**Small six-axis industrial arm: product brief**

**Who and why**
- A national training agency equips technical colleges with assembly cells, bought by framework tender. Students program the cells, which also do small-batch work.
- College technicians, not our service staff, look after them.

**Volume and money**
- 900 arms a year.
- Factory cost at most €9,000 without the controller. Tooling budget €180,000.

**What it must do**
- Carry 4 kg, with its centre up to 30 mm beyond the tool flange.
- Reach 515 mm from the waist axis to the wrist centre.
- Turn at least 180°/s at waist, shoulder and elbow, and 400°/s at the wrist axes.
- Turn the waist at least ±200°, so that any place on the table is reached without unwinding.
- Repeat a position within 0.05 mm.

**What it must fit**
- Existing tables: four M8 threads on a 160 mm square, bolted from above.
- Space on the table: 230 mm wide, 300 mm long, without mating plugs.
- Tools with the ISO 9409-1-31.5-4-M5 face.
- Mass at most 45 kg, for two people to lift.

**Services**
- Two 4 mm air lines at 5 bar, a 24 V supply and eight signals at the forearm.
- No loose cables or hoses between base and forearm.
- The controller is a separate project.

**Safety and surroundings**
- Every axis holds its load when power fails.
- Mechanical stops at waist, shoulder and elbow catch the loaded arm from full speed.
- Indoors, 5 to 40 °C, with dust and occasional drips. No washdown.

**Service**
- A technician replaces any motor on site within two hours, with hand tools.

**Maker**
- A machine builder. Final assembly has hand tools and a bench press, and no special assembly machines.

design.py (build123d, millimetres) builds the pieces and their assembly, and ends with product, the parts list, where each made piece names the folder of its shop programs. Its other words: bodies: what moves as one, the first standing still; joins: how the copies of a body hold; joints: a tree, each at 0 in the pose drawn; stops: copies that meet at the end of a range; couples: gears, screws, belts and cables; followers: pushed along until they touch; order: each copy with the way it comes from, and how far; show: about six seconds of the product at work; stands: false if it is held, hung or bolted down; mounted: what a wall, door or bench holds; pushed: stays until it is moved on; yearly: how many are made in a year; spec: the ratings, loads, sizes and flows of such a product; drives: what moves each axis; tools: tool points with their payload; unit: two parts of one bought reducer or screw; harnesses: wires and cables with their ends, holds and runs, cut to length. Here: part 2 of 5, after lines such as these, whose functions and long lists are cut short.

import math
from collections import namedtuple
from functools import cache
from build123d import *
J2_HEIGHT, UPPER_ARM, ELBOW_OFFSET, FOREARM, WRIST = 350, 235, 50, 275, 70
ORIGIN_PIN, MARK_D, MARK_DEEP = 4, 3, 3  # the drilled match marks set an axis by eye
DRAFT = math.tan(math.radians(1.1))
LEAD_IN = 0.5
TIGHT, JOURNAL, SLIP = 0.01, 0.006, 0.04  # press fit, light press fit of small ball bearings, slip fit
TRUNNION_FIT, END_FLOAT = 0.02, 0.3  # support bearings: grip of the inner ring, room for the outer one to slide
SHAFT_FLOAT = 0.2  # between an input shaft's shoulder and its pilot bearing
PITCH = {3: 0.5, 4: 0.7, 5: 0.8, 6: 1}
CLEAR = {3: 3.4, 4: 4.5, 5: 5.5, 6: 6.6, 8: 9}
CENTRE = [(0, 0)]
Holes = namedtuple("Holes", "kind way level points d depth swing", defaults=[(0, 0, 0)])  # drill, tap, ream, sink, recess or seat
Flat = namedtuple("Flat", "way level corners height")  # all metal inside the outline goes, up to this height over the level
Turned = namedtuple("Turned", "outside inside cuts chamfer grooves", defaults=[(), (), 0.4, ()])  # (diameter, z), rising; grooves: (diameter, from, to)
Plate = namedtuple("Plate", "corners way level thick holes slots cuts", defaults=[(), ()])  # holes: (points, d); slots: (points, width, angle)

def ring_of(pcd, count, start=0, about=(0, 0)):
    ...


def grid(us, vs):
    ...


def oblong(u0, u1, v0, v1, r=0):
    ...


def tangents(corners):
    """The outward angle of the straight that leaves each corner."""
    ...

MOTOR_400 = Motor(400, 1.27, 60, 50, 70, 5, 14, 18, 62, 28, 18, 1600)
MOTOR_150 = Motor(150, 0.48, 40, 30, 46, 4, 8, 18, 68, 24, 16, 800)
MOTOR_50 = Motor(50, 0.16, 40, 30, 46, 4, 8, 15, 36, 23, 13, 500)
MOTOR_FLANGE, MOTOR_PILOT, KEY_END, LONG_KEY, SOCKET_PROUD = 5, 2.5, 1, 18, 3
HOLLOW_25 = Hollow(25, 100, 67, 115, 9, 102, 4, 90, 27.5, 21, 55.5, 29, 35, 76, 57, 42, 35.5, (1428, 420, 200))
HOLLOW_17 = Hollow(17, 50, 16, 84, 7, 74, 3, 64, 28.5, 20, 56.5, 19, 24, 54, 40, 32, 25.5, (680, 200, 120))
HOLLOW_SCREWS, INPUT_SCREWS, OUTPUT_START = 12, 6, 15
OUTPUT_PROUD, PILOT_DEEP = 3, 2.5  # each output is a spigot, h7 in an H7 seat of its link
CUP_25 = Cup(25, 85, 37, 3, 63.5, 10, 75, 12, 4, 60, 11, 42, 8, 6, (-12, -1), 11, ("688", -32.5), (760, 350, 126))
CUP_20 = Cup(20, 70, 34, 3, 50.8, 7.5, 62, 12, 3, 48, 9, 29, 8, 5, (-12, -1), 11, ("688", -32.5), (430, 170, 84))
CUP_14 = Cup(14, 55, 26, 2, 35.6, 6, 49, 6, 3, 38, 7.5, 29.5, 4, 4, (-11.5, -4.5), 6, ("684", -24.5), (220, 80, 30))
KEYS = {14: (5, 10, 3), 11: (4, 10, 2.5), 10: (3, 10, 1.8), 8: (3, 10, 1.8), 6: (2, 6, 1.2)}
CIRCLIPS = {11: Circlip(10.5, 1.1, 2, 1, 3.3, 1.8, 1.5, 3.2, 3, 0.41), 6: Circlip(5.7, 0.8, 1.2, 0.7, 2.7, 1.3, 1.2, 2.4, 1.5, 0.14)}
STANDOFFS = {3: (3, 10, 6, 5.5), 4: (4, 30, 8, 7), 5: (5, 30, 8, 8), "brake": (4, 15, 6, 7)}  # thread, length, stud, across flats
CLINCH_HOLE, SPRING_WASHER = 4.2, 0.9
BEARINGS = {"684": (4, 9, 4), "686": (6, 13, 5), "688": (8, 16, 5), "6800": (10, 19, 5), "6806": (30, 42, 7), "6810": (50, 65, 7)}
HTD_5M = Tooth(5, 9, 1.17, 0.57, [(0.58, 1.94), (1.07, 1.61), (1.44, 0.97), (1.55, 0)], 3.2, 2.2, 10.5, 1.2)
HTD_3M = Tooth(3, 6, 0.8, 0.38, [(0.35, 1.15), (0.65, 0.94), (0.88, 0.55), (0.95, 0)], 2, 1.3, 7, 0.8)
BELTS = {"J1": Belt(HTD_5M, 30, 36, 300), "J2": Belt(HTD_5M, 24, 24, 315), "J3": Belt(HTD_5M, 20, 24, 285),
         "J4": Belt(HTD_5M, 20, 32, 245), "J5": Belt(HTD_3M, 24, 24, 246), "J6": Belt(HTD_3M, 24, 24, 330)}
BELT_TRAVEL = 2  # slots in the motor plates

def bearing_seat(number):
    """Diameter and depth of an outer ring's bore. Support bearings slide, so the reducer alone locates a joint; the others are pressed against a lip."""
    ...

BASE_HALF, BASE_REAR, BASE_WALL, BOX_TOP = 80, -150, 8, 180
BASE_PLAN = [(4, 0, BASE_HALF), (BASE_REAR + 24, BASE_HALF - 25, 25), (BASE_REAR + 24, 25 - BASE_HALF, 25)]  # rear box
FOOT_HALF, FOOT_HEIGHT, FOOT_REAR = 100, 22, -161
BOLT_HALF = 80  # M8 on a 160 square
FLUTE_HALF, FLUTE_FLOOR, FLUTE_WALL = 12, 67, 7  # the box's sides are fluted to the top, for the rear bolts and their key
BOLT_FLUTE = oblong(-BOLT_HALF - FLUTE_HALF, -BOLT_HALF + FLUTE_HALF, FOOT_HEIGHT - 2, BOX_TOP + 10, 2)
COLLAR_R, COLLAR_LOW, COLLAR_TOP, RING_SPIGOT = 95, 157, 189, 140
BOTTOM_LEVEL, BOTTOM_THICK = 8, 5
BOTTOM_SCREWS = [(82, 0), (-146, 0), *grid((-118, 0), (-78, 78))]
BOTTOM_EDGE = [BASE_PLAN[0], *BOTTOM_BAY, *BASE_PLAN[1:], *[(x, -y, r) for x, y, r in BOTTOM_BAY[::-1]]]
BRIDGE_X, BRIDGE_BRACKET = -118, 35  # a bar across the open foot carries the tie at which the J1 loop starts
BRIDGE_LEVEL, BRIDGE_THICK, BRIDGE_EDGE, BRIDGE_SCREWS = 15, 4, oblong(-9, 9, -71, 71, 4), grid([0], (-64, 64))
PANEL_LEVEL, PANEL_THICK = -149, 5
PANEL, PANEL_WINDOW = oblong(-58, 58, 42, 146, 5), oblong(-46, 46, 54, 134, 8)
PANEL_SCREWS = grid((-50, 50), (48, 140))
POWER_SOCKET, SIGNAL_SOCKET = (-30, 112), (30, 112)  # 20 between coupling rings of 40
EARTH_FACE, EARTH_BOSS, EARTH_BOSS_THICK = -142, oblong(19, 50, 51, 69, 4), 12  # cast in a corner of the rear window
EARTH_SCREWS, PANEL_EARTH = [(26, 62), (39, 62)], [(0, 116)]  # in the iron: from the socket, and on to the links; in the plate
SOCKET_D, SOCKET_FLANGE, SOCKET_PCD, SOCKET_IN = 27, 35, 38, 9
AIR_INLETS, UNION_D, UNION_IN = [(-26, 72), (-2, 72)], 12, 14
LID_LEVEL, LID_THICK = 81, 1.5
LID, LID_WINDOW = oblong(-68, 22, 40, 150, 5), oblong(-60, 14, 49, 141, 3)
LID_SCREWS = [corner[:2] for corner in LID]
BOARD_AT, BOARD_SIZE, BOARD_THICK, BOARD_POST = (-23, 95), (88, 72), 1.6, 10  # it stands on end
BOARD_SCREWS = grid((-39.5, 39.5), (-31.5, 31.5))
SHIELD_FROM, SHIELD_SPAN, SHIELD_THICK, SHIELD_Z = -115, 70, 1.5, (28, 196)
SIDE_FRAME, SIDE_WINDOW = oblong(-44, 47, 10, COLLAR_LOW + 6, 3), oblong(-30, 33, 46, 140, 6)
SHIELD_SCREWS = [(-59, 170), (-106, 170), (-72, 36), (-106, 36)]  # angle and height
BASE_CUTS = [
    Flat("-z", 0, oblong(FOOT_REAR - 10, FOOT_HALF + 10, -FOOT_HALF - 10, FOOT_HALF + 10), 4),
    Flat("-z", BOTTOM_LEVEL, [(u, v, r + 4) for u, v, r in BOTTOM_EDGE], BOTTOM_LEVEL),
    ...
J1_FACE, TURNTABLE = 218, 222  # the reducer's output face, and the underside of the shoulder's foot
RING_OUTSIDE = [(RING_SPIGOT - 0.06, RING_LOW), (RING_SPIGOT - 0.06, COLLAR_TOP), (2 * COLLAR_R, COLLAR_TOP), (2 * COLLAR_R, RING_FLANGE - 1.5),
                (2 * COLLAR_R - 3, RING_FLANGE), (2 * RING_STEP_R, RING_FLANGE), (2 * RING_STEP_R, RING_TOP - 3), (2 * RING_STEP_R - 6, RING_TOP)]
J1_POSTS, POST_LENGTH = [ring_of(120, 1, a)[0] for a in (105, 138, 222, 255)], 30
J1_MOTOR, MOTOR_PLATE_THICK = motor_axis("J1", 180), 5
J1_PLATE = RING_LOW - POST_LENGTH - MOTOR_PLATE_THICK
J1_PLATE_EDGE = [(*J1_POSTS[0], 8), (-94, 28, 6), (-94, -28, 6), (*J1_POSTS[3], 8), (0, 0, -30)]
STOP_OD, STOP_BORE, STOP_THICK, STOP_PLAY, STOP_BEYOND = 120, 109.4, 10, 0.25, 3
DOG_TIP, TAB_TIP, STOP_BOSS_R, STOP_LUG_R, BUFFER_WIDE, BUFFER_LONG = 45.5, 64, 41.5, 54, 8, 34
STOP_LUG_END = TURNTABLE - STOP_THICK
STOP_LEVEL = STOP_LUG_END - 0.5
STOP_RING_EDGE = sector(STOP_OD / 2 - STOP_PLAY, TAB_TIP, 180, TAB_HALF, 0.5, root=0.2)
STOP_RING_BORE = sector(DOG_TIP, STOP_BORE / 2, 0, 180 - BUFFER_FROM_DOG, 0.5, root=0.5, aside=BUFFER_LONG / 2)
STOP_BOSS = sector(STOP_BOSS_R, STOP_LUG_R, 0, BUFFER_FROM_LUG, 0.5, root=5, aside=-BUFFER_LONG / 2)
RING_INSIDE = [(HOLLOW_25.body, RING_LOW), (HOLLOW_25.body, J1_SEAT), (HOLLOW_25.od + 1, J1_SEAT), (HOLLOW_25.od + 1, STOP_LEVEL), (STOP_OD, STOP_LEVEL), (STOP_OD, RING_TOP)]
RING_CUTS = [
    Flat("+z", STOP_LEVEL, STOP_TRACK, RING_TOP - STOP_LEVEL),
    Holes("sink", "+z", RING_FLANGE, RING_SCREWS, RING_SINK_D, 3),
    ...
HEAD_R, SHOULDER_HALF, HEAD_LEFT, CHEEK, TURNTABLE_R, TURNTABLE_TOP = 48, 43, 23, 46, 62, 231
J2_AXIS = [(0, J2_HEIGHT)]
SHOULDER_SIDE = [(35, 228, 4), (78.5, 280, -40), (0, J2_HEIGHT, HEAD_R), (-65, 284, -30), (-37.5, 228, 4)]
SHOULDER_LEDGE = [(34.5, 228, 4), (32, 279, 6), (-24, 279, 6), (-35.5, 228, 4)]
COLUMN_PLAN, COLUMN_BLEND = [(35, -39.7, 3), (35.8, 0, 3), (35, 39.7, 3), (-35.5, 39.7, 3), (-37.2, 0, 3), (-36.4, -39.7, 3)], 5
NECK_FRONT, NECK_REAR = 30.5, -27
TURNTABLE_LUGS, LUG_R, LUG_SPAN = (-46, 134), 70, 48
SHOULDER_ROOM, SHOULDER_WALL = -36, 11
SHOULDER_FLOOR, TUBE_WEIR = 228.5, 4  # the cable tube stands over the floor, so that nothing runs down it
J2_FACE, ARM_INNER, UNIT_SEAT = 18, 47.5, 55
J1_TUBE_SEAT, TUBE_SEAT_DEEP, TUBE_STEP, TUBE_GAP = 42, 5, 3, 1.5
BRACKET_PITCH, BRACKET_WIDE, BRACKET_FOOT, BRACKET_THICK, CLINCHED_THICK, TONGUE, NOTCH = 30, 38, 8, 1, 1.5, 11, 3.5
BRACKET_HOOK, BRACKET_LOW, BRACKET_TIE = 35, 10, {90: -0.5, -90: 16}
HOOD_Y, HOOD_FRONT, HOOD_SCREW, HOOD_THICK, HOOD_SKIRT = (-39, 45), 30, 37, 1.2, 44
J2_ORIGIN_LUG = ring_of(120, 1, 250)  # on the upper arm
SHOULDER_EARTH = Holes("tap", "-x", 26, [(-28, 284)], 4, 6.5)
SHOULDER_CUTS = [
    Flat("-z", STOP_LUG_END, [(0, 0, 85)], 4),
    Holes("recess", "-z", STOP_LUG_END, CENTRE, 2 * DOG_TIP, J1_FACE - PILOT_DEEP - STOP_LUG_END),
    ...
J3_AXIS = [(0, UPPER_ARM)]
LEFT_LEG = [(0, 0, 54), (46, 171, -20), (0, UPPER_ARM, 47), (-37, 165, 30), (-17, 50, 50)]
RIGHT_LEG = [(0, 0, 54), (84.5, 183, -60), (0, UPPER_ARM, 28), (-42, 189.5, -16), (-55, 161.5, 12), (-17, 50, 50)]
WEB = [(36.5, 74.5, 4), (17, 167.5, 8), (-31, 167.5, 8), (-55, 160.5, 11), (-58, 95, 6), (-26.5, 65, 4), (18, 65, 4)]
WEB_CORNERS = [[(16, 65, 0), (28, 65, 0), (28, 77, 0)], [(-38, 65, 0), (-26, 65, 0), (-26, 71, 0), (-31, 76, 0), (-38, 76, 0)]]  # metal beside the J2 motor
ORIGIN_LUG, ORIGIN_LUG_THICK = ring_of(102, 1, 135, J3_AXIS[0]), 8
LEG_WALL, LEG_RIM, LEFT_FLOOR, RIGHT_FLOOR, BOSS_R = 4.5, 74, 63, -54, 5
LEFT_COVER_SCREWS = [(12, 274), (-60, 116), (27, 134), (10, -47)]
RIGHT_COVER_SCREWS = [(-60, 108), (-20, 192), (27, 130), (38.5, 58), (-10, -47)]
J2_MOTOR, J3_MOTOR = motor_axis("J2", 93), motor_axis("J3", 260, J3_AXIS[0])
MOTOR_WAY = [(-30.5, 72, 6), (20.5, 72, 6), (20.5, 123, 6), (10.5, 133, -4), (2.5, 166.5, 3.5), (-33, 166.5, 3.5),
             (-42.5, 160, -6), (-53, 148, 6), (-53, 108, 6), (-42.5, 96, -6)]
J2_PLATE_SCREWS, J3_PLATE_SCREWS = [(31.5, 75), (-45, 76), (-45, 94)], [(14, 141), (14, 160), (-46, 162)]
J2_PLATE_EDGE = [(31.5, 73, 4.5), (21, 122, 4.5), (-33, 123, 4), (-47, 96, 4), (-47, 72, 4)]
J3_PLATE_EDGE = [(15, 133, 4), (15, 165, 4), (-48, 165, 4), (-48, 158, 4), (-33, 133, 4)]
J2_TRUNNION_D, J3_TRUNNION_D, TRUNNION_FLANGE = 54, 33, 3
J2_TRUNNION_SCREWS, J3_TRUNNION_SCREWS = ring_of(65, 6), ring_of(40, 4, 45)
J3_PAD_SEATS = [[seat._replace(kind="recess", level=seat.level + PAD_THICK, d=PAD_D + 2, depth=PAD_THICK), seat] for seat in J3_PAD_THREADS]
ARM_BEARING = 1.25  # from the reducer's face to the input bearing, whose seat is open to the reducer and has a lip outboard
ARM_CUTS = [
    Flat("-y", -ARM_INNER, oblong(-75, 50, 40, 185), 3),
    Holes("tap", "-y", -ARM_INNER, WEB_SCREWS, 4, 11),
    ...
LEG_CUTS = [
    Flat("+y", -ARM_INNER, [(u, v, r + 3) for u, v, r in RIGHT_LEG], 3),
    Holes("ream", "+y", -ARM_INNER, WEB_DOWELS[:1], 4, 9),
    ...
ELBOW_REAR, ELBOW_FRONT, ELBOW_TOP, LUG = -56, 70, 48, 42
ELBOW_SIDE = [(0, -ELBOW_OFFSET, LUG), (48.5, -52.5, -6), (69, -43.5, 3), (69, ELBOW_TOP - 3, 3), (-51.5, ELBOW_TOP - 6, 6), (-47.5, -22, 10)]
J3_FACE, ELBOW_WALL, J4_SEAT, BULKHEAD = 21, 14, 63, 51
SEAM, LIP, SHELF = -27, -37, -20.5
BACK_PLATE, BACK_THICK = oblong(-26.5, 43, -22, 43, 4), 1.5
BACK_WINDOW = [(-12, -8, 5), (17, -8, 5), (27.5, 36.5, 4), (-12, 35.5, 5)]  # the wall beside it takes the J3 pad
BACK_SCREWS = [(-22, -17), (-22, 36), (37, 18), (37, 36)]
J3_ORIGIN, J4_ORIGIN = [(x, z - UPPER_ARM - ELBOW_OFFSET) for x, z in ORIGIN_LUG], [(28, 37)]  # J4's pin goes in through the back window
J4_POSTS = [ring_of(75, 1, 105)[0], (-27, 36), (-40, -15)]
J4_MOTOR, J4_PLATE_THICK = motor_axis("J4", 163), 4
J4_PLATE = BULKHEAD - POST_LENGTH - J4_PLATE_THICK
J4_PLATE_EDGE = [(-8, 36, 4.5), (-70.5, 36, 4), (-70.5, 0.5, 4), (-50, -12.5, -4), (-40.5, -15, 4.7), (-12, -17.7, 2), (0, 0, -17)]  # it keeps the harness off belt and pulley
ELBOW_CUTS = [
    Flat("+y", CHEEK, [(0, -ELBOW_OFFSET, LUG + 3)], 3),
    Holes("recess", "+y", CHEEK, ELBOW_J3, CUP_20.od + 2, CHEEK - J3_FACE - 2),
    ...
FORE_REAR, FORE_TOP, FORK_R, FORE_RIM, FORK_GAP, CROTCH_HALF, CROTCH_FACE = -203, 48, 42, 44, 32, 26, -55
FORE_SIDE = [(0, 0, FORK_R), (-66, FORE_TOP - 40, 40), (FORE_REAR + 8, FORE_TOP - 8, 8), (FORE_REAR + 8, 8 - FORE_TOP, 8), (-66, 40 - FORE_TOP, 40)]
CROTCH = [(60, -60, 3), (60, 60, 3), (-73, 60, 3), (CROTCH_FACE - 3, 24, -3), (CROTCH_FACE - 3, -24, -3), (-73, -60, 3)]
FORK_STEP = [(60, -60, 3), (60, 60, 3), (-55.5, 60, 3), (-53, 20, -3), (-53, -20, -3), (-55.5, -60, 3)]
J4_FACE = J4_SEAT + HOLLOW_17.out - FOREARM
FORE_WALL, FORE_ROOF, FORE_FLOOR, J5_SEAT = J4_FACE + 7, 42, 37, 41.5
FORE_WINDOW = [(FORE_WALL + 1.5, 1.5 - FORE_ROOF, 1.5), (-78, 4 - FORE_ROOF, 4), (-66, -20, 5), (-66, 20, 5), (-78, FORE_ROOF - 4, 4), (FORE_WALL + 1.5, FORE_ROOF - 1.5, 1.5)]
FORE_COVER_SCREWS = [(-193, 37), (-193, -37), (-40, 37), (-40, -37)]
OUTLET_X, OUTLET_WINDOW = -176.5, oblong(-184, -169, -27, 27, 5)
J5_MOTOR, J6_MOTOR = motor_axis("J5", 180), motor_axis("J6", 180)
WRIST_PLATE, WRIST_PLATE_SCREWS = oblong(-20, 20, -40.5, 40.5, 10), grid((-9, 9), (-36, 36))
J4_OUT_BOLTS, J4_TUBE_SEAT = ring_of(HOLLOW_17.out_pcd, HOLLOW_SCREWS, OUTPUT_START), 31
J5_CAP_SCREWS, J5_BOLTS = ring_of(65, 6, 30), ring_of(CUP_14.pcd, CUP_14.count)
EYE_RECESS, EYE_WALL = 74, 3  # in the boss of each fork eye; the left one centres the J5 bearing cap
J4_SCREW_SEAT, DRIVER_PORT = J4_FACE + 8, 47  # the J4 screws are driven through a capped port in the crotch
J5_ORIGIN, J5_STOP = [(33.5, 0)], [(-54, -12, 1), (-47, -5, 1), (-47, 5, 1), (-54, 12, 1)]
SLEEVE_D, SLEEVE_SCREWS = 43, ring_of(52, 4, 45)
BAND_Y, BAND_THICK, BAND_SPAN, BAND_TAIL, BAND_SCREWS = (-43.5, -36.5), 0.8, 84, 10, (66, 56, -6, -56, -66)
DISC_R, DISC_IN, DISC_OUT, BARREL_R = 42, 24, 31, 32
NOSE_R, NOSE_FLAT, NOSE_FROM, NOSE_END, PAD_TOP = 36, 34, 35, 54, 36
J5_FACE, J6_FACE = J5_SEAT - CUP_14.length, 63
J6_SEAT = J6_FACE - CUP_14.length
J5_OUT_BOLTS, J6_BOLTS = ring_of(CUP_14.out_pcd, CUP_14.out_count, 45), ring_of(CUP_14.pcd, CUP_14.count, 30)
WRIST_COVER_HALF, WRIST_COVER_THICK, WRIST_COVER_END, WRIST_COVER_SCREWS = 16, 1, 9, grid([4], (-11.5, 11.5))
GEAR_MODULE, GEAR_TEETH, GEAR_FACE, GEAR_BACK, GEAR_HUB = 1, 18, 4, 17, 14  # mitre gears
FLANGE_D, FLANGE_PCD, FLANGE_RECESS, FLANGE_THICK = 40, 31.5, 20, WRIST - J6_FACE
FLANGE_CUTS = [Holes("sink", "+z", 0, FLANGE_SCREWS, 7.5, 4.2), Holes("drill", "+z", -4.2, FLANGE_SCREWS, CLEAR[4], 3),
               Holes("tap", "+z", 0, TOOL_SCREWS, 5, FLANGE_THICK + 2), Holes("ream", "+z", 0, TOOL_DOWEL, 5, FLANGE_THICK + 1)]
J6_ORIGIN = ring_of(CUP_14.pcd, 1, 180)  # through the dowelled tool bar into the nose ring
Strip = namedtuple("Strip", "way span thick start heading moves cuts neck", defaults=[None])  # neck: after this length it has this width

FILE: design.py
SHIELD = Strip("z", SHIELD_Z, SHIELD_THICK, ring_of(2 * COLLAR_R, 1, SHIELD_FROM)[0], SHIELD_FROM + 90, [(COLLAR_R, SHIELD_SPAN)],
               [Holes("drill", "+x", COLLAR_R + SHIELD_THICK, [(0, z)], CLEAR[4], 2, (0, 0, a)) for a, z in SHIELD_SCREWS])
HOOD_BACK, HOOD_SILL = (math.degrees(a) % 360 for a in tangents(SHOULDER_SIDE)[2:4])  # the shoulder's back leans in, then out to its sill
HOOD_BEND = SHOULDER_SIDE[3]
HOOD_RUN = math.sqrt(math.dist(J2_AXIS[0], HOOD_BEND[:2]) ** 2 - (HEAD_R - HOOD_BEND[2]) ** 2)
HOOD_THREADS = [Holes("tap", "+x", HEAD_R, CENTRE, 3, 9, Pos(0, 0, J2_HEIGHT) * Rot(0, -HOOD_SCREW, 0)),
                Holes("tap", "+x", HOOD_BEND[2], [(0, HOOD_SKIRT - 6)], 3, 9, Pos(HOOD_BEND[0], 0, HOOD_BEND[1]) * Rot(0, -HOOD_SILL, 0))]
HOOD = Strip("y", HOOD_Y, HOOD_THICK, ring_of(2 * HEAD_R, 1, HOOD_FRONT, J2_AXIS[0])[0], HOOD_FRONT + 90,
             [(HEAD_R, HOOD_BACK - HOOD_FRONT), HOOD_RUN, (-HOOD_BEND[2], HOOD_SILL - HOOD_BACK), HOOD_SKIRT],
             [h._replace(kind="drill", level=h.level + HOOD_THICK, d=CLEAR[3], depth=2) for h in HOOD_THREADS])
SHOULDER_BACK_FACE = Flat("+z", SHOULDER_FLOOR, [(0, 0, 32.3)], 4)  # under the heads of the J1 screws
BAND_R = FORK_R + DRAFT * BAND_Y[1]
BAND_THREADS = [Holes("tap", "+x", BAND_R, [(sum(BAND_Y) / 2, 0)], 3, 5, (0, -a, 0)) for a in BAND_SCREWS]
BAND_START, = ring_of(2 * BAND_TAIL, 1, -90 - BAND_SPAN, ring_of(2 * BAND_R, 1, -BAND_SPAN)[0])
BAND = Strip("y", BAND_Y, BAND_THICK, BAND_START, 90 - BAND_SPAN, [BAND_TAIL, (BAND_R, 2 * BAND_SPAN), BAND_TAIL],
             [h._replace(kind="drill", level=BAND_R + BAND_THICK, d=CLEAR[3], depth=1) for h in BAND_THREADS])
WRIST_COVER = Strip("y", (-WRIST_COVER_HALF, WRIST_COVER_HALF), WRIST_COVER_THICK, (WRIST_COVER_END, BARREL_R), 180,
                    [WRIST_COVER_END, (BARREL_R, 180), WRIST_COVER_END],
                    [Holes("drill", way, s * (BARREL_R + WRIST_COVER_THICK), WRIST_COVER_SCREWS, CLEAR[3], 2) for way, s in (("+z", 1), ("-z", -1))])


def bracket_strip(height, turn, t, hole):
    """A cable bracket: its foot on z = 0, the screws on the y axis, and a notched tongue that the harness is tied along.

    The tongue turns back over the foot (90) or away from it (-90)."""
    foot, half = (BRACKET_FOOT + 2, BRACKET_WIDE / 2 + 1) if t == CLINCHED_THICK else (BRACKET_FOOT, BRACKET_WIDE / 2)
    tongue = [height - 4 * t, (t if turn > 0 else 2 * t, turn), TONGUE]
    cuts = [Holes("drill", "+z", t, grid([0], (-BRACKET_PITCH / 2, BRACKET_PITCH / 2)), hole, 3),
            Holes("drill", "+z", height, grid([BRACKET_TIE[turn]], (-TONGUE / 2, TONGUE / 2)), NOTCH, 2)]
    return Strip("y", (-half, half), t, (-foot / 2, t), 0, [foot / 2 + 6, (t, 90), *tongue], cuts, (foot, TONGUE))


HOOKED_BRACKET = bracket_strip(BRACKET_HOOK, 90, CLINCHED_THICK, CLINCH_HOLE)
LOW_BRACKET = bracket_strip(BRACKET_LOW, -90, BRACKET_THICK, CLEAR[3])

# ---------------------------------------------------------------- tool services at the forearm's root
OUTLET_LEDGE, OUTLET_FACE = 30, 41
OUTLET_SCREWS = grid([OUTLET_X - 3.5], (-36, 36))
OUTLET_SEATS = [cut for way, s in (("+y", 1), ("-y", -1)) for cut in (  # manifold and socket plate lie flush with the rims, under the gaskets
    *[Flat(way, s * OUTLET_LEDGE, oblong(FORE_WALL, OUTLET_X + 9, *sorted((27 * z, FORE_ROOF * z)), 2), 2) for z in (1, -1)],
    Holes("tap", way, s * OUTLET_LEDGE, OUTLET_SCREWS, 3, 10))]
FORE_EARTH = Holes("tap", "-y", -OUTLET_LEDGE, [(-159, -36)], 4, 6.5)
AIR_OUTLETS = grid([OUTLET_X], (-18, -6, 6, 18))
MANIFOLD_FRONT, MANIFOLD_HALF, GALLERY = OUTLET_X + 9.5, 40, (OUTLET_X + 2, 34.5)
MANIFOLD_EDGE, MANIFOLD_INLETS = oblong(OUTLET_X - 8, MANIFOLD_FRONT, -MANIFOLD_HALF, MANIFOLD_HALF, 1), grid([GALLERY[1]], (-27, 27))
MANIFOLD_CUTS = [  # each air line feeds two outlets; set screws in thread sealant plug the galleries' ends
    Flat("+y", OUTLET_FACE, oblong(OUTLET_X - 6.2, OUTLET_X + 6.2, -25, 25, 5), FORE_RIM - OUTLET_FACE),
    Holes("drill", "+y", FORE_RIM, OUTLET_SCREWS, CLEAR[3], 14.5),
    Holes("tap", "+y", OUTLET_FACE, AIR_OUTLETS, 5, 5.5),
    Holes("tap", "+x", MANIFOLD_FRONT, MANIFOLD_INLETS, 5, 6.5),
    *[Holes(kind, way, s * MANIFOLD_HALF, [GALLERY], d, depth) for way, s in (("+z", 1), ("-z", -1)) for kind, d, depth in (("tap", 5, 6.5), ("drill", 4.2, 37))],
]
HAND_POST, HAND_PLATE_THICK, HAND_SOCKET_SCREWS = STANDOFFS[3][1], 4, grid([OUTLET_X], (-16.65, 16.65))  # D-sub 15 to DIN 41652
HAND_PLATE = -OUTLET_LEDGE - HAND_POST - HAND_PLATE_THICK

# ---------------------------------------------------------------- flat sheet pieces
PANEL_SOCKET_SCREWS = [p for socket in (POWER_SOCKET, SIGNAL_SOCKET) for p in ring_of(SOCKET_PCD, 4, 45, socket)]


def bracket_screws(u, v, angle=90):
    return ring_of(BRACKET_PITCH, 2, angle, (u, v))


def motor_plate(corners, way, level, thick, motor, at, screws, screw, angle):
    """The motor is screwed to it, and it slides along the belt on its slots."""
    return Plate(corners, way, level, thick, [([at], motor.pilot + 0.2)], [(screws, screw + 0.6, angle)],
                 [Holes("tap", "-" + way, level, ring_of(motor.pcd, 4, 45, at), motor.screw, thick + 2)])


J1_MOTOR_PLATE = motor_plate(J1_PLATE_EDGE, "z", J1_PLATE, MOTOR_PLATE_THICK, MOTOR_400, J1_MOTOR, J1_POSTS, 5, 0)
J2_MOTOR_PLATE = motor_plate(J2_PLATE_EDGE, "y", LEFT_FLOOR, MOTOR_PLATE_THICK, MOTOR_400, J2_MOTOR, J2_PLATE_SCREWS, 4, 90)
J3_MOTOR_PLATE = motor_plate(J3_PLATE_EDGE, "y", LEFT_FLOOR, MOTOR_PLATE_THICK, MOTOR_150, J3_MOTOR, J3_PLATE_SCREWS, 4, 90)
J4_MOTOR_PLATE = motor_plate(J4_PLATE_EDGE, "x", J4_PLATE, J4_PLATE_THICK, MOTOR_50, J4_MOTOR, J4_POSTS, 4, 0)
WRIST_MOTOR_PLATE = motor_plate(WRIST_PLATE, "y", FORE_FLOOR, MOTOR_PLATE_THICK, MOTOR_50, CENTRE[0], WRIST_PLATE_SCREWS, 3, 0)
BOTTOM_PLATE = Plate([(u, v, r + 3.5) for u, v, r in BOTTOM_EDGE], "z", BOTTOM_LEVEL - BOTTOM_THICK, BOTTOM_THICK, [(BOTTOM_SCREWS, CLEAR[4])])
BRIDGE_THREADS = ring_of(BRACKET_PITCH, 2, 90, (0, BRIDGE_BRACKET))
CABLE_BRIDGE = Plate(BRIDGE_EDGE, "z", -BRIDGE_THICK, BRIDGE_THICK, [(BRIDGE_SCREWS, CLEAR[4])], (), [Holes("tap", "+z", 0, BRIDGE_THREADS, 3, BRIDGE_THICK + 1)])
STOP_RING = Plate(STOP_RING_EDGE, "z", STOP_LEVEL, STOP_THICK, [], (), [Flat("+z", STOP_LEVEL, STOP_RING_BORE, STOP_THICK)])
CONNECTOR_PLATE = Plate(PANEL, "x", PANEL_LEVEL - PANEL_THICK, PANEL_THICK,
                        [(PANEL_SCREWS, CLEAR[4]), ([POWER_SOCKET, SIGNAL_SOCKET], SOCKET_D + 0.4), (AIR_INLETS, UNION_D + 0.4)], (),
                        [Holes("tap", "+x", PANEL_LEVEL, PANEL_SOCKET_SCREWS, 3, PANEL_THICK + 1), Holes("tap", "+x", PANEL_LEVEL, PANEL_EARTH, 4, PANEL_THICK + 1.5)])
LID_POSTS = [(BOARD_AT[0] + v, BOARD_AT[1] + u) for u, v in BOARD_SCREWS]
BATTERY_LID = Plate(LID, "y", LID_LEVEL, LID_THICK, [(LID_SCREWS, CLEAR[3]), (LID_POSTS, CLINCH_HOLE)])
ELBOW_BACK = Plate(BACK_PLATE, "x", ELBOW_REAR - BACK_THICK, BACK_THICK, [(BACK_SCREWS, CLEAR[3])])
SOCKET_PLATE = Plate(MANIFOLD_EDGE, "y", HAND_PLATE, HAND_PLATE_THICK, [(OUTLET_SCREWS, CLEAR[3])], (),
                     [Flat("+y", HAND_PLATE, oblong(OUTLET_X - 5, OUTLET_X + 5, -14, 14, 1), HAND_PLATE_THICK), Holes("tap", "-y", HAND_PLATE, HAND_SOCKET_SCREWS, 3, HAND_PLATE_THICK + 1)])

# ---------------------------------------------------------------- turned pieces
SMALL_SEAT = bearing_seat("686")[0]


def steps(z, *runs):
    """A stepped profile from z upward; each run is a diameter and the z at which it ends. A small step is a lead-in cone."""
    profile = [(runs[0][0], z)]
    for (d, end), (next_d, _) in zip(runs, runs[1:]):
        cone = 0.8 * (abs(next_d - d) < 0.7)
        profile += [(d, end - cone * (d < next_d)), (next_d, end + cone * (d > next_d))]
    return profile + [runs[-1]]


def key_outline(bore, middle, length=0):
    width, usual, _ = KEYS[bore]
    return [(0, middle + s * ((length or usual) - width) / 2, width / 2) for s in (-1, 1)]


def keyway(bore, middle, length=0):
    depth = KEYS[bore][2]
    return Flat("+x", bore / 2 - depth, key_outline(bore, middle, length), depth + 0.1)


def motor_key(motor):
    """Its middle and its length."""
    length = KEYS[motor.shaft][1] if motor.brake else LONG_KEY
    return motor.reach - KEY_END - length / 2, length


def key_top(bore):
    width, _, depth = KEYS[bore]
    return bore / 2 - depth + width


def input_shaft(cup, gap, runs, key):
    """z = 0 is the reducer's input face. From below: the pilot journal, a gap short of its shoulder, the wave generator's seat, and these runs."""
    (journal, _, width), clip, (low, high) = BEARINGS[cup.pilot[0]], CIRCLIPS[cup.bore], cup.hub
    inner = [(journal - JOURNAL, cup.pilot[1] + width + gap), (SHAFT_NECKS[cup.bore], low - clip.width - clip.land), (cup.bore + TIGHT, high)]
    return Turned(steps(cup.pilot[1], *inner, *runs), (), [keyway(cup.bore, (low + high) / 2), key], 0.3, [(clip.groove, low - clip.width, low)])


def pulley_od(tooth, teeth):
    return teeth * tooth.pitch / math.pi - 2 * tooth.land


def hollow_pulley(unit, teeth, web):
    """Blank of a pulley on a hollow reducer's input; z = 0 is the input's end face."""
    rim = HTD_5M.face - web
    return Turned(steps(-web, (pulley_od(HTD_5M, teeth), rim)), steps(-web, (unit.bore, 0), (unit.in_d, rim)),
                  [Holes("drill", "-z", -web, ring_of(unit.in_pcd, INPUT_SCREWS), CLEAR[3], web)], 0.3)


def cable_tube(od, bore, seat, length, wall):
    """Lines a hollow reducer; z = 0 is the reducer's output face."""
    return Turned(steps(-length, (od, TUBE_GAP), (seat + 0.06, TUBE_SEAT_DEEP), (seat - TUBE_STEP - 0.1, wall)),
                  [(bore, -length), (bore, wall - 4), (bore + 1.5, wall - 1.5), (bore + 4, wall)])


def trunnion(flange, body, journal, bore, screws, screw):
    """z = 0 is the floor of the right leg."""
    end = CHEEK + RIGHT_FLOOR - 7
    return Turned(steps(end, (journal + TRUNNION_FIT, CHEEK + RIGHT_FLOOR), (body - SLIP, 0), (flange, TRUNNION_FLANGE)),
                  [(bore + 2, end), (bore, end + 1.5), (bore, -1), (bore + 2, 1.5), (bore + 6, TRUNNION_FLANGE)],
                  [Holes("drill", "+z", TRUNNION_FLANGE, screws, CLEAR[screw], TRUNNION_FLANGE)])


WAIST_RING = Turned(RING_OUTSIDE, RING_INSIDE, RING_CUTS, 0.5)
J1_WEB, J4_WEB, J1_TUBE_LENGTH, J4_TUBE_LENGTH = 8, 4.5, 68, 65
J1_WHEEL, J4_WHEEL = hollow_pulley(HOLLOW_25, BELTS["J1"].driven, J1_WEB), hollow_pulley(HOLLOW_17, BELTS["J4"].driven, J4_WEB)
J1_TUBE = cable_tube(27, 24, J1_TUBE_SEAT, J1_TUBE_LENGTH, SHOULDER_FLOOR + TUBE_WEIR - J1_FACE)
J4_TUBE = cable_tube(17.5, 15, J4_TUBE_SEAT, J4_TUBE_LENGTH, J4_SCREW_SEAT - J4_FACE)
J2_TRUNNION = trunnion(75, J2_TRUNNION_D, 50, 42, J2_TRUNNION_SCREWS, 4)
J3_TRUNNION = trunnion(46, J3_TRUNNION_D, 30, 25, J3_TRUNNION_SCREWS, 3)

# A wave generator thrusts both ways, with up to 100 N: outward through the shaft's collar and its bearing to the seat's lip,
# inward through a circlip (its groove bears 460 N or more) and a shoulder to the pilot bearing.
ARM_BELT, WRIST_BELT, CAP_THICK, CAP_BEARING, SHAFT_NECKS = 20.5, 6.6, 2.5, -3.5, {11: 10.4, 6: 5.5}
PINION_BEARING, GEAR_SCREW, GEAR_END, SHIM, SHIMMED_PLAY = 11, 13.5, 8, 0.5, 0.05
SPACERS = {"Arm pulley spacer": (10, 13, ARM_BELT - HTD_5M.face / 2 - ARM_BEARING - 5), "J5 pulley spacer": (6, 8, WRIST_BELT - HTD_3M.face / 2 - CAP_BEARING - 5),
           "Spacer ring": (6, 8, WRIST_BELT - HTD_3M.face / 2 - CAP_THICK), "Pinion spacer": (6, 8, J6_SEAT - PINION_BEARING - 5 - GEAR_BACK - SHIM),
           "Gear shim": (6, 8, SHIM), "Pilot shim": (4, 5.5, SHIM)}  # bore, outside, length
ARM_SHAFT = input_shaft(CUP_25, SHAFT_FLOAT, [(12.6, ARM_BEARING), (10 + JOURNAL, ARM_BEARING + 5), (9.98, ARM_BELT + 6)], keyway(10, ARM_BELT))
J5_SHAFT = input_shaft(CUP_14, SHAFT_FLOAT, [(8, CAP_BEARING), (6 + JOURNAL, CAP_BEARING + 5), (5.98, WRIST_BELT + 4)], keyway(6, WRIST_BELT))
J6_SHAFT = input_shaft(CUP_14, SHIM + SHIMMED_PLAY, [(8, PINION_BEARING), (6 + JOURNAL, PINION_BEARING + 5), (5.98, J6_SEAT - GEAR_END)], keyway(6, J6_SEAT - GEAR_SCREW))
J5_NIPPLE = [(0, 15.8)]
J5_CAP = Turned(steps(CAP_BEARING, (18, 0), (EYE_RECESS - SLIP, CAP_THICK)), steps(CAP_BEARING, (SMALL_SEAT, CAP_BEARING + 5), (11, CAP_THICK)),
                [Holes("drill", "+z", CAP_THICK, J5_BOLTS + J5_CAP_SCREWS, CLEAR[3], CAP_THICK), Holes("tap", "+z", CAP_THICK, J5_NIPPLE, 4, 4)], 0.3)

# On the cross shaft and its sleeve z = 0 is the wrist centre.
CROSS_SHAFT = Turned(steps(GEAR_END, (5.98, GEAR_BACK + SHIM), (8, DISC_IN), (6 + JOURNAL, FORE_RIM), (5.98, J5_SEAT + WRIST_BELT + 4)),
                     (), [keyway(6, GEAR_SCREW), keyway(6, J5_SEAT + WRIST_BELT)], 0.3)
J6_SLEEVE = Turned(steps(DISC_IN, (30 + TRUNNION_FIT, DISC_OUT), (33, FORK_GAP), (SLEEVE_D - SLIP, J5_SEAT), (60, FORE_RIM)),
                   steps(DISC_IN, (SMALL_SEAT, DISC_IN + 5), (11, FORE_RIM - 5), (SMALL_SEAT, FORE_RIM)),
                   [Holes("drill", "+z", FORE_RIM, SLEEVE_SCREWS, CLEAR[3], CAP_THICK)], 0.3)

# On the nose ring and the flange z = 0 is the flange's face.
NOSE_LIP = J6_FACE - CUP_14.nose - WRIST
NOSE_RING_D, NOSE_RING_TOP = 63, NOSE_LIP + 2.5
NOSE_RIM_HOLES = [Holes("drill", "+x", NOSE_RING_D / 2, [(0, NOSE_LIP - 1)], 4, 1.8, (0, 0, 22.5 + 45 * k)) for k in range(8)]
NOSE_RING = Turned(steps(NOSE_END - WRIST + 0.2, (NOSE_RING_D, NOSE_RING_TOP)),
                   steps(NOSE_END - WRIST + 0.2, (CUP_14.od + 0.1, NOSE_LIP), (FLANGE_D + 1, NOSE_RING_TOP)),
                   [Holes("drill", "+z", NOSE_RING_TOP, J6_BOLTS, CLEAR[3], 2.5), Holes("ream", "+z", NOSE_RING_TOP, J6_ORIGIN, ORIGIN_PIN, 3), *NOSE_RIM_HOLES])
TOOL_FLANGE = Turned(steps(-FLANGE_THICK - 1, (FLANGE_D - 0.02, 0)), steps(-FLANGE_THICK - 1, (CUP_14.out_d, -FLANGE_THICK), (FLANGE_RECESS, 0)), FLANGE_CUTS, 0.3)


# ================================================================ sketches and features
def direction(way):
    return Vector(*[float(way[0] + "1") * (axis == way[1]) for axis in "xyz"])


def across(way, level):
    """The sketch plane across an axis."""
    return {"x": Plane.YZ.offset(level), "y": Plane.XZ.offset(-level), "z": Plane.XY.offset(level)}[way[-1]]


def spots(way, level, points=CENTRE):
    """Places on a face, their z pointing out of it."""
    plane = across(way, level)
    return [Plane(plane.from_local_coords(p), plane.x_dir, direction(way)).location for p in points]


def outline(corners, way="z", level=0, inset=0):
    def rim(corner, angle):
        return corner[0] + (corner[2] - inset) * math.cos(angle), corner[1] + (corner[2] - inset) * math.sin(angle)

    with BuildSketch(across(way, level)) as sketch:
        if len(corners) == 1:
            with Locations(corners[0][:2]):
                Circle(corners[0][2] - inset)
        else:
            out = tangents(corners)
            with BuildLine():
                for k, corner in enumerate(corners):
                    if corner[2] != inset:
                        turn = (out[k] - out[k - 1]) % math.copysign(2 * math.pi, corner[2])
                        ThreePointArc(*[rim(corner, out[k - 1] + turn * f) for f in (0, 0.5, 1)])
                    Line(rim(corner, out[k]), rim(corners[(k + 1) % len(corners)], out[k]))
            make_face()
    return sketch.sketch


def prism(corners, way, start, end, inset=0, mode=Mode.ADD):
    extrude(outline(corners, way, start, inset), amount=end - start, dir=direction("+" + way[-1]), mode=mode)


def drafted(corners, start, end, parting=0, inset=0, edge=0, slope=DRAFT, way="y"):
    """A body that narrows away from its parting plane, its far edges rounded."""
    levels = sorted({start, end} | ({parting} if min(start, end) < parting < max(start, end) else set()))
    with BuildPart() as body:
        loft([outline(corners, way, v, inset + slope * abs(v - parting)) for v in levels], ruled=True)
        if edge:
            faces = body.faces().sort_by(Axis((0, 0, 0), direction("+" + way)))
            fillet([e for face, v in ((faces[0], levels[0]), (faces[-1], levels[-1])) if v != parting for e in face.edges()], edge)
    return body.part


def places(holes):
    swing = holes.swing if isinstance(holes.swing, Location) else Rot(*holes.swing)
    return [swing * spot for spot in spots(holes.way, holes.level, holes.points)]


def pilot(holes):
    """Diameter and depth of the drill that goes before a tap or a reamer."""
    if holes.kind == "tap":
        return holes.d - PITCH[holes.d], holes.depth + 2 * PITCH[holes.d]
    return holes.d - 0.2, holes.depth + 1


def machine(cuts):
    for cut in cuts:
        if isinstance(cut, Flat):
            extrude(outline(cut.corners, cut.way, cut.level), amount=cut.height, dir=direction(cut.way), mode=Mode.SUBTRACT)
            continue
        r = cut.d / 2
        wall = [(r + LEAD_IN, 0), (r, -LEAD_IN)] if cut.kind == "seat" else [(r, 0)]
        wall.append((r, -cut.depth))
        if cut.kind in ("tap", "ream"):
            d, depth = pilot(cut)
            wall += [(d / 2, -cut.depth), (d / 2, -depth)]
        tool = spun([(0, 0), *wall, (0, wall[-1][1])])
        with Locations(*places(cut)):
            add(tool, mode=Mode.SUBTRACT)


def spun(section):
    with BuildPart() as body:
        with BuildSketch(Plane.XZ):
            with BuildLine():
                Polyline(section, close=True)
            make_face()
        revolve(axis=Axis.Z)
    return body.part

def lathe_section(shape):
    """Outside and inside of a turned piece as (radius, z), both rising, each square outer corner chamfered."""
    outer = [(d / 2, z) for d, z in shape.outside]
    inner = [(d / 2, z) for d, z in shape.inside] or [(0, outer[0][1]), (0, outer[-1][1])]
    loop, sides = [Vector(p) for p in outer + inner[::-1]], ([], [])
    for k, p in enumerate(loop):
        come, go = p - loop[k - 1], loop[(k + 1) % len(loop)] - p
        size = min(shape.chamfer, 0.4 * come.length, 0.4 * go.length)
        square = p.X > 0 and come.normalized().cross(go.normalized()).Z > 0.99
        sides[k >= len(outer)].extend((q.X, q.Y) for q in ([p - come.normalized() * size, p + go.normalized() * size] if square else [p]))
    return sides[0], sides[1][::-1]


def turned(shape):
    outer, inner = lathe_section(shape)
    with BuildPart() as piece:
        add(spun(outer + inner[::-1]))
        for d, start, end in shape.grooves:
            add(ring(d, 2 * d, start, end), mode=Mode.SUBTRACT)
        machine(shape.cuts)
    return piece.part


def plate(sheet):
    with BuildPart() as piece:
        with BuildSketch(across(sheet.way, sheet.level)):
            add(outline(sheet.corners))
            for points, d in sheet.holes:
                with Locations(*points):
                    Circle(d / 2, mode=Mode.SUBTRACT)
            for points, width, angle in sheet.slots:
                with Locations(*points):
                    SlotCenterToCenter(BELT_TRAVEL, width, rotation=angle, mode=Mode.SUBTRACT)
        extrude(amount=sheet.thick, dir=direction("+" + sheet.way))
        machine(sheet.cuts)
    return piece.part


def strip_stations(strip):
    """Place and heading at the start of a bent strip and after each straight (a length) or bend (radius, angle to the left)."""
    at, heading = Vector(strip.start), strip.heading
    stations = [(at, heading)]
    for move in strip.moves:
        if isinstance(move, tuple):
            arm = Vector(0, math.copysign(*move)).rotate(Axis.Z, heading)
            at, heading = at + arm - arm.rotate(Axis.Z, move[1]), heading + move[1]
        else:
            at += Vector(move, 0).rotate(Axis.Z, heading)
        stations.append((at, heading))
    return stations


def bent(strip):
    """A bent strip; its metal lies to the right of the line that the moves follow."""
    stations = strip_stations(strip)
    sides = [[at + Vector(0, -off).rotate(Axis.Z, heading) for at, heading in stations] for off in (0, strip.thick)]
    with BuildPart() as piece:
        with BuildSketch(across(strip.way, strip.span[0])):
            with BuildLine():
                for side in sides:
                    for k, move in enumerate(strip.moves):
                        if isinstance(move, tuple):
                            TangentArc(side[k], side[k + 1], tangent=Vector(1, 0).rotate(Axis.Z, stations[k][1]))
                        else:
                            Line(side[k], side[k + 1])
                for end in (0, -1):
                    Line(sides[0][end], sides[1][end])
            make_face()
        extrude(amount=strip.span[1] - strip.span[0], dir=direction("+" + strip.way))
        machine(strip.cuts)
        if strip.neck:
            length, width = strip.neck
            for s in (1, -1):
                for x, z in ((strip.start[0] + length, 0), (-50, strip.thick)):
                    prism(oblong(x, 50, *sorted((s * width / 2, s * 50))), "z", z, 50, mode=Mode.SUBTRACT)
    return piece.part


# ================================================================ castings: skin, core, machining
def machined(skin, cores, cuts):
    with BuildPart() as piece:
        add(skin)
        for core in cores:
            add(core, mode=Mode.SUBTRACT)
        machine(cuts)
    return piece.part


@cache
def base_skin():
    with BuildPart() as foot:
        prism(oblong(FOOT_REAR - 1, FOOT_HALF + 1, -FOOT_HALF, FOOT_HALF, 16), "z", -4, FOOT_HEIGHT + 1)
        add(drafted(oblong(FOOT_REAR, FOOT_HALF, -3.5, FOOT_HEIGHT, 4), -FOOT_HALF - 1, FOOT_HALF + 1), mode=Mode.INTERSECT)
    with BuildPart() as collar:
        add(spun([(0, COLLAR_LOW - 4), (BASE_HALF - 6, COLLAR_LOW - 4), (COLLAR_R, COLLAR_LOW), (COLLAR_R, COLLAR_TOP + 3), (0, COLLAR_TOP + 3)]))
        add(drafted(oblong(-170, 120, -20, COLLAR_TOP + 2.9, 4), -FOOT_HALF, FOOT_HALF), mode=Mode.INTERSECT)
    with BuildPart() as frame:  # under the shield, flush with the collar
        prism([(0, 0, COLLAR_R)], "z", 0, COLLAR_TOP)
        add(drafted(SIDE_FRAME, -50, -FOOT_HALF, -50), mode=Mode.INTERSECT)
    with BuildPart() as skin:
        prism(BASE_PLAN, "z", 5, BOX_TOP + 1)
        add(drafted(oblong(BASE_REAR, 110, -10, BOX_TOP, 10), -FOOT_HALF, FOOT_HALF), mode=Mode.INTERSECT)
        add(foot.part)
        add(frame.part)
        add(drafted(oblong(BASE_REAR - 2, BASE_REAR + 8, 39, 149, 3), -61, 61))  # pad for the connector plate
        add(drafted(LID, BASE_HALF - 4, LID_LEVEL + 2, BASE_HALF - 4, slope=2 * DRAFT))  # pad for the battery lid
        for s in (1, -1):
            add(drafted(BOLT_FLUTE, s * FLUTE_FLOOR, s * 102, s * 102), mode=Mode.SUBTRACT)
        add(collar.part)
    return skin.part


@cache
def base_core():
    with BuildPart() as core:
        prism(BASE_PLAN, "z", -10, BOX_TOP - 9, BASE_WALL)
        for s in (1, -1):
            reach = FLUTE_HALF + FLUTE_WALL
            prism(oblong(-BOLT_HALF - reach, -BOLT_HALF + reach, *sorted((s * (FLUTE_FLOOR - FLUTE_WALL), s * FOOT_HALF)), FLUTE_WALL), "z", -20, BOX_TOP, mode=Mode.SUBTRACT)
            prism(oblong(BRIDGE_X - 10, BRIDGE_X + 10, BRIDGE_LEVEL - 3, BRIDGE_LEVEL + 15, 4), "y", s * 56, s * BASE_HALF, mode=Mode.SUBTRACT)  # ledge for the cable bridge
        prism([(0, 0, RING_SPIGOT / 2 - 3)], "z", BOX_TOP - 12, COLLAR_TOP + 10)
        prism(PANEL_WINDOW, "x", BASE_REAR - 10, BASE_REAR + 12)
        prism(EARTH_BOSS, "x", EARTH_FACE - 2, EARTH_FACE + EARTH_BOSS_THICK, mode=Mode.SUBTRACT)
        prism(LID_WINDOW, "y", BASE_HALF - 12, BASE_HALF + 10)
        prism(SIDE_WINDOW, "y", -50, -FOOT_HALF)
    return core.part


def make_base():
    return machined(base_skin(), [base_core()], BASE_CUTS)


def turntable_edge():
    """The shoulder's round foot with its two lugs."""
    corners = []
    for middle in TURNTABLE_LUGS:
        root, tip = (lambda a: (*ring_of(2 * TURNTABLE_R + 16.1, 1, a)[0], -8)), (lambda a: (*ring_of(2 * LUG_R - 5.9, 1, a)[0], 3))
        corners += [root(middle - LUG_SPAN / 2 - 10), tip(middle - LUG_SPAN / 2), (0, 0, LUG_R),
                    tip(middle + LUG_SPAN / 2), root(middle + LUG_SPAN / 2 + 10), (0, 0, TURNTABLE_R)]
    return corners


@cache
def shoulder_skin():
    with BuildPart() as blend:  # where the column stands on its foot
        prism([(0, 0, LUG_R - 5)], "z", TURNTABLE, TURNTABLE_TOP - 1.4)
        prism(COLUMN_PLAN, "z", TURNTABLE, TURNTABLE_TOP + COLUMN_BLEND)
        fillet(blend.faces().filter_by(Axis.Z).sort_by(Axis.Z)[1].inner_wires()[0].edges(), COLUMN_BLEND + 1)
    with BuildPart() as boss:  # for the J1 pilot
        prism([(0, 0, STOP_BOSS_R + 2.5)], "z", STOP_LUG_END, TURNTABLE)
        add(drafted(oblong(-LUG_R, LUG_R, J1_FACE - PILOT_DEEP - 2.5, TURNTABLE_TOP, 2), -LUG_R, LUG_R), mode=Mode.INTERSECT)
    with BuildPart() as skin:
        prism([(0, 0, LUG_R + 2)], "z", TURNTABLE - 4, TURNTABLE_TOP + 1)
        add(drafted(oblong(2 - LUG_R, LUG_R - 2, TURNTABLE - 3.5, TURNTABLE_TOP, 1.6), 1 - LUG_R, LUG_R - 1), mode=Mode.INTERSECT)
        add(blend.part)
        add(boss.part)
        add(drafted(oblong(STOP_BOSS_R - 8, STOP_LUG_R + 2.5, STOP_LUG_END - 2.5, TURNTABLE, 2), -18, 18))  # for the stop lug
        add(drafted(SHOULDER_SIDE, -SHOULDER_HALF, HEAD_LEFT, edge=2.5))
        add(drafted(SHOULDER_LEDGE, 0, SHOULDER_HALF, edge=2.5))
        add(drafted(oblong(NECK_REAR - 0.6, NECK_FRONT + 0.6, 270, 330, 4), 0, SHOULDER_HALF - 0.5))
        add(drafted([(0, J2_HEIGHT, HEAD_R - 0.5)], 15, CHEEK + 2, 15))
        add(drafted([(0, J2_HEIGHT, 40)], -40, -CHEEK - 2, -40))
        add(drafted([(0, J2_HEIGHT, 29)], -CHEEK - 2, -40, -CHEEK - 2, edge=2, slope=3 * DRAFT), mode=Mode.SUBTRACT)
    return skin.part


@cache
def shoulder_core():
    floor = SHOULDER_FLOOR + 1.5
    with BuildPart() as core:
        prism([(30, floor + 3, 3), (73, 282, -40), (39, 350, 3), (35.5, 375, -3), (29.5, 402, 3), (-52, 402, 3), (-52, 254, 3),
               (-36, 248, -3), (-30, floor + 3, 3)], "y", SHOULDER_ROOM, SHOULDER_WALL - 1.5)
        prism([(0, 0, 32.8)], "z", floor, 278)
        prism(oblong(-24, 24, 270, 318, 3), "y", SHOULDER_WALL + 5, 31)  # the driver's way to the left screws
        prism(oblong(-31.5, 31.5, 270, 400, 3), "y", 0, SHOULDER_WALL)
        prism([(0, J2_HEIGHT, 28)], "y", SHOULDER_WALL - 1.5, SHOULDER_WALL + 1, mode=Mode.SUBTRACT)  # stock under the screw heads
        prism([(0, J2_HEIGHT, CUP_25.od / 2 - 1)], "y", J2_FACE + 4, CHEEK + 6)
        (y, z), = SHOULDER_EARTH.points
        prism(oblong(y - 15, y + 5.5, z - 6, z + 6, 5), "x", SHOULDER_EARTH.level, 36, mode=Mode.SUBTRACT)  # boss for the earth screw
    return core.part


def make_shoulder():
    with BuildPart() as waste:  # round the foot, and round the boss and the lug under it
        prism([(0, 0, LUG_R + 5)], "z", STOP_LUG_END, TURNTABLE_TOP + 1)
        prism(turntable_edge(), "z", TURNTABLE, TURNTABLE_TOP + 1, mode=Mode.SUBTRACT)
        prism(STOP_BOSS, "z", STOP_LUG_END, TURNTABLE, mode=Mode.SUBTRACT)
    with BuildPart() as shoulder:
        add(machined(shoulder_skin(), [shoulder_core()], SHOULDER_CUTS + HOOD_THREADS))
        add(waste.part, mode=Mode.SUBTRACT)
        machine([SHOULDER_BACK_FACE])
    return shoulder.part


def tray(corners, floor, rim, bosses, wall=LEG_WALL):
    """The open hollow of a leg, less the bosses for its cover's screws."""
    with BuildPart() as hollow:
        add(drafted(corners, floor, rim, rim, wall, slope=1.5 * DRAFT))
        for x, z in bosses:
            add(drafted([(x, z, BOSS_R)], floor, rim, floor, slope=1.5 * DRAFT), mode=Mode.SUBTRACT)
    return hollow.part


@cache
def upper_arm_skin():
    with BuildPart() as skin:
        add(drafted(LEFT_LEG, ARM_INNER, LEG_RIM + 2, ARM_INNER))
        add(drafted(WEB, -ARM_INNER - 2, ARM_INNER, ARM_INNER))
        for lug, axis in zip(J2_ORIGIN_LUG + ORIGIN_LUG, CENTRE + J3_AXIS):
            add(drafted([(*lug, 4.5), (*axis, 12)], ARM_INNER, ARM_INNER + ORIGIN_LUG_THICK, ARM_INNER))
        add(tray(LEFT_LEG, LEFT_FLOOR + 1.5, LEG_RIM + 2, LEFT_COVER_SCREWS), mode=Mode.SUBTRACT)
        for z, cup in ((0, CUP_25), (UPPER_ARM, CUP_20)):
            add(drafted([(0, z, cup.od / 2 - 2)], ARM_INNER, UNIT_SEAT - 2, ARM_INNER, edge=2, slope=3 * DRAFT), mode=Mode.SUBTRACT)
    return skin.part


@cache
def upper_arm_core():
    with BuildPart() as core:
        prism(MOTOR_WAY, "y", -ARM_INNER - 2, LEG_RIM + 2)
        prism([(*LEFT_COVER_SCREWS[1], BOSS_R)], "y", UNIT_SEAT, LEG_RIM + 2, mode=Mode.SUBTRACT)
        for corner in WEB_CORNERS:
            prism(corner, "y", -ARM_INNER - 2, ARM_INNER + 2, mode=Mode.SUBTRACT)
    return core.part


def make_upper_arm():
    return machined(upper_arm_skin(), [upper_arm_core()], ARM_CUTS + J3_PAD_SEATS[1])


@cache
def support_leg_skin():
    with BuildPart() as skin:
        add(drafted(RIGHT_LEG, 2 - ARM_INNER, -LEG_RIM - 2, 2 - ARM_INNER))
        add(tray(RIGHT_LEG, RIGHT_FLOOR - 1.5, -LEG_RIM - 2, RIGHT_COVER_SCREWS), mode=Mode.SUBTRACT)
    return skin.part


def make_support_leg():
    return machined(support_leg_skin(), [], LEG_CUTS)


@cache
def elbow_skin():
    with BuildPart() as skin:
        add(drafted(ELBOW_SIDE, -CHEEK + 0.5, CHEEK - 0.5, edge=2))
        add(drafted([(0, -ELBOW_OFFSET, LUG - 1.5)], 35, CHEEK + 2, 35))
        add(drafted([(0, -ELBOW_OFFSET, 28)], -40, -CHEEK - 2, -40))
        add(drafted([(0, -ELBOW_OFFSET, CUP_20.od / 2 - 1)], J3_FACE + 4, CHEEK + 2, CHEEK + 2, slope=2 * DRAFT), mode=Mode.SUBTRACT)
    return skin.part


@cache
def elbow_core():
    with BuildPart() as core:
        prism([(0, -ELBOW_OFFSET, LUG - 6), (42.5, -46, -6), (BULKHEAD - 2, -38, 2), (BULKHEAD - 1, 40, 1), (-47, 38, 3), (-45, -21, 5)], "y", LIP + 1, 39)
        prism([(0, -ELBOW_OFFSET, LUG - 1)], "y", J3_FACE - 3, 40, mode=Mode.SUBTRACT)  # wall round the J3 reducer
        prism([(0, -ELBOW_OFFSET, 26)], "y", ELBOW_WALL - 1.5, 40, mode=Mode.SUBTRACT)
        prism([(*J3_ORIGIN[0], BOSS_R)], "y", 34, 40, mode=Mode.SUBTRACT)  # boss for the origin pin
        prism(oblong(-50, BULKHEAD, SHELF, 41, 1), "y", LIP - 1, LIP + 2)
        prism(oblong(-64, BULKHEAD, SHELF, 54, 1), "y", -54, LIP)
        prism(BACK_WINDOW, "x", -64, -46)
        prism([(-39, -3, 1), (-15, -3, 1), (-15, 17, 1), (-30, 21, -3), (-34, 37, 1), (-39, 37, 1)], "x", -64, -46)  # for the J4 motor's end and plugs
    return core.part


def make_elbow():
    return machined(elbow_skin(), [elbow_core()], ELBOW_CUTS)


@cache
def forearm_skin():
    side = [FORE_SIDE[0], FORE_SIDE[1], (FORE_REAR, FORE_TOP - 2, 2), (FORE_REAR, 2 - FORE_TOP, 2), FORE_SIDE[4]]
    hollow = [FORE_SIDE[0], FORE_SIDE[1], (-100, FORE_TOP - 12, 12), (-100, 12 - FORE_TOP, 12), FORE_SIDE[4]]
    with BuildPart() as skin:
        add(drafted(side, -FORE_RIM - 2, FORE_RIM + 2))
        for s in (1, -1):
            add(tray(hollow, s * FORE_FLOOR, s * (FORE_RIM + 2), FORE_COVER_SCREWS[2:], 6.5), mode=Mode.SUBTRACT)
            add(drafted([(0, 0, EYE_RECESS / 2 + EYE_WALL)], s * FORK_GAP, s * FORE_RIM, s * FORK_GAP))
            add(drafted([(0, 0, (CUP_14.od if s > 0 else SLEEVE_D) / 2 - 1.5)], s * FORE_RIM, s * (FORK_GAP + 4), s * FORE_RIM, edge=2, slope=3 * DRAFT), mode=Mode.SUBTRACT)
    return skin.part


@cache
def forearm_cores():
    with BuildPart() as window:
        prism(FORE_WINDOW, "y", -FORE_RIM - 2, FORE_RIM + 2)
        for s, (x, _) in ((1, J5_MOTOR), (-1, J6_MOTOR)):
            for z in (1, -1):
                prism(oblong(x - 15, x + 15, *sorted((31 * z, 50 * z)), 3), "y", s * (FORE_FLOOR - 11), s * (FORE_FLOOR + 1.5), mode=Mode.SUBTRACT)
                prism(oblong(FORE_WALL - 5, OUTLET_X + 6, *sorted((30 * z, 50 * z)), 3), "y", s * (OUTLET_LEDGE - 9), s * (OUTLET_LEDGE + 1.5), mode=Mode.SUBTRACT)
        prism([(0, 0, 26)], "x", FORE_WALL - 1, J4_SCREW_SEAT + 1.5, mode=Mode.SUBTRACT)  # stock under the screw heads
        (x, z), = FORE_EARTH.points
        prism(oblong(OUTLET_X, x + 6, z - 14, z + 6, 3), "y", 9 - OUTLET_LEDGE, -OUTLET_LEDGE, mode=Mode.SUBTRACT)  # boss for the earth screw
    with BuildPart() as fork:
        prism(CROTCH, "y", -CROTCH_HALF, CROTCH_HALF)
        prism(FORK_STEP, "y", -FORK_GAP, FORK_GAP)
        prism(J5_STOP, "y", -FORK_GAP, -CROTCH_HALF, mode=Mode.SUBTRACT)
    return [window.part, fork.part]
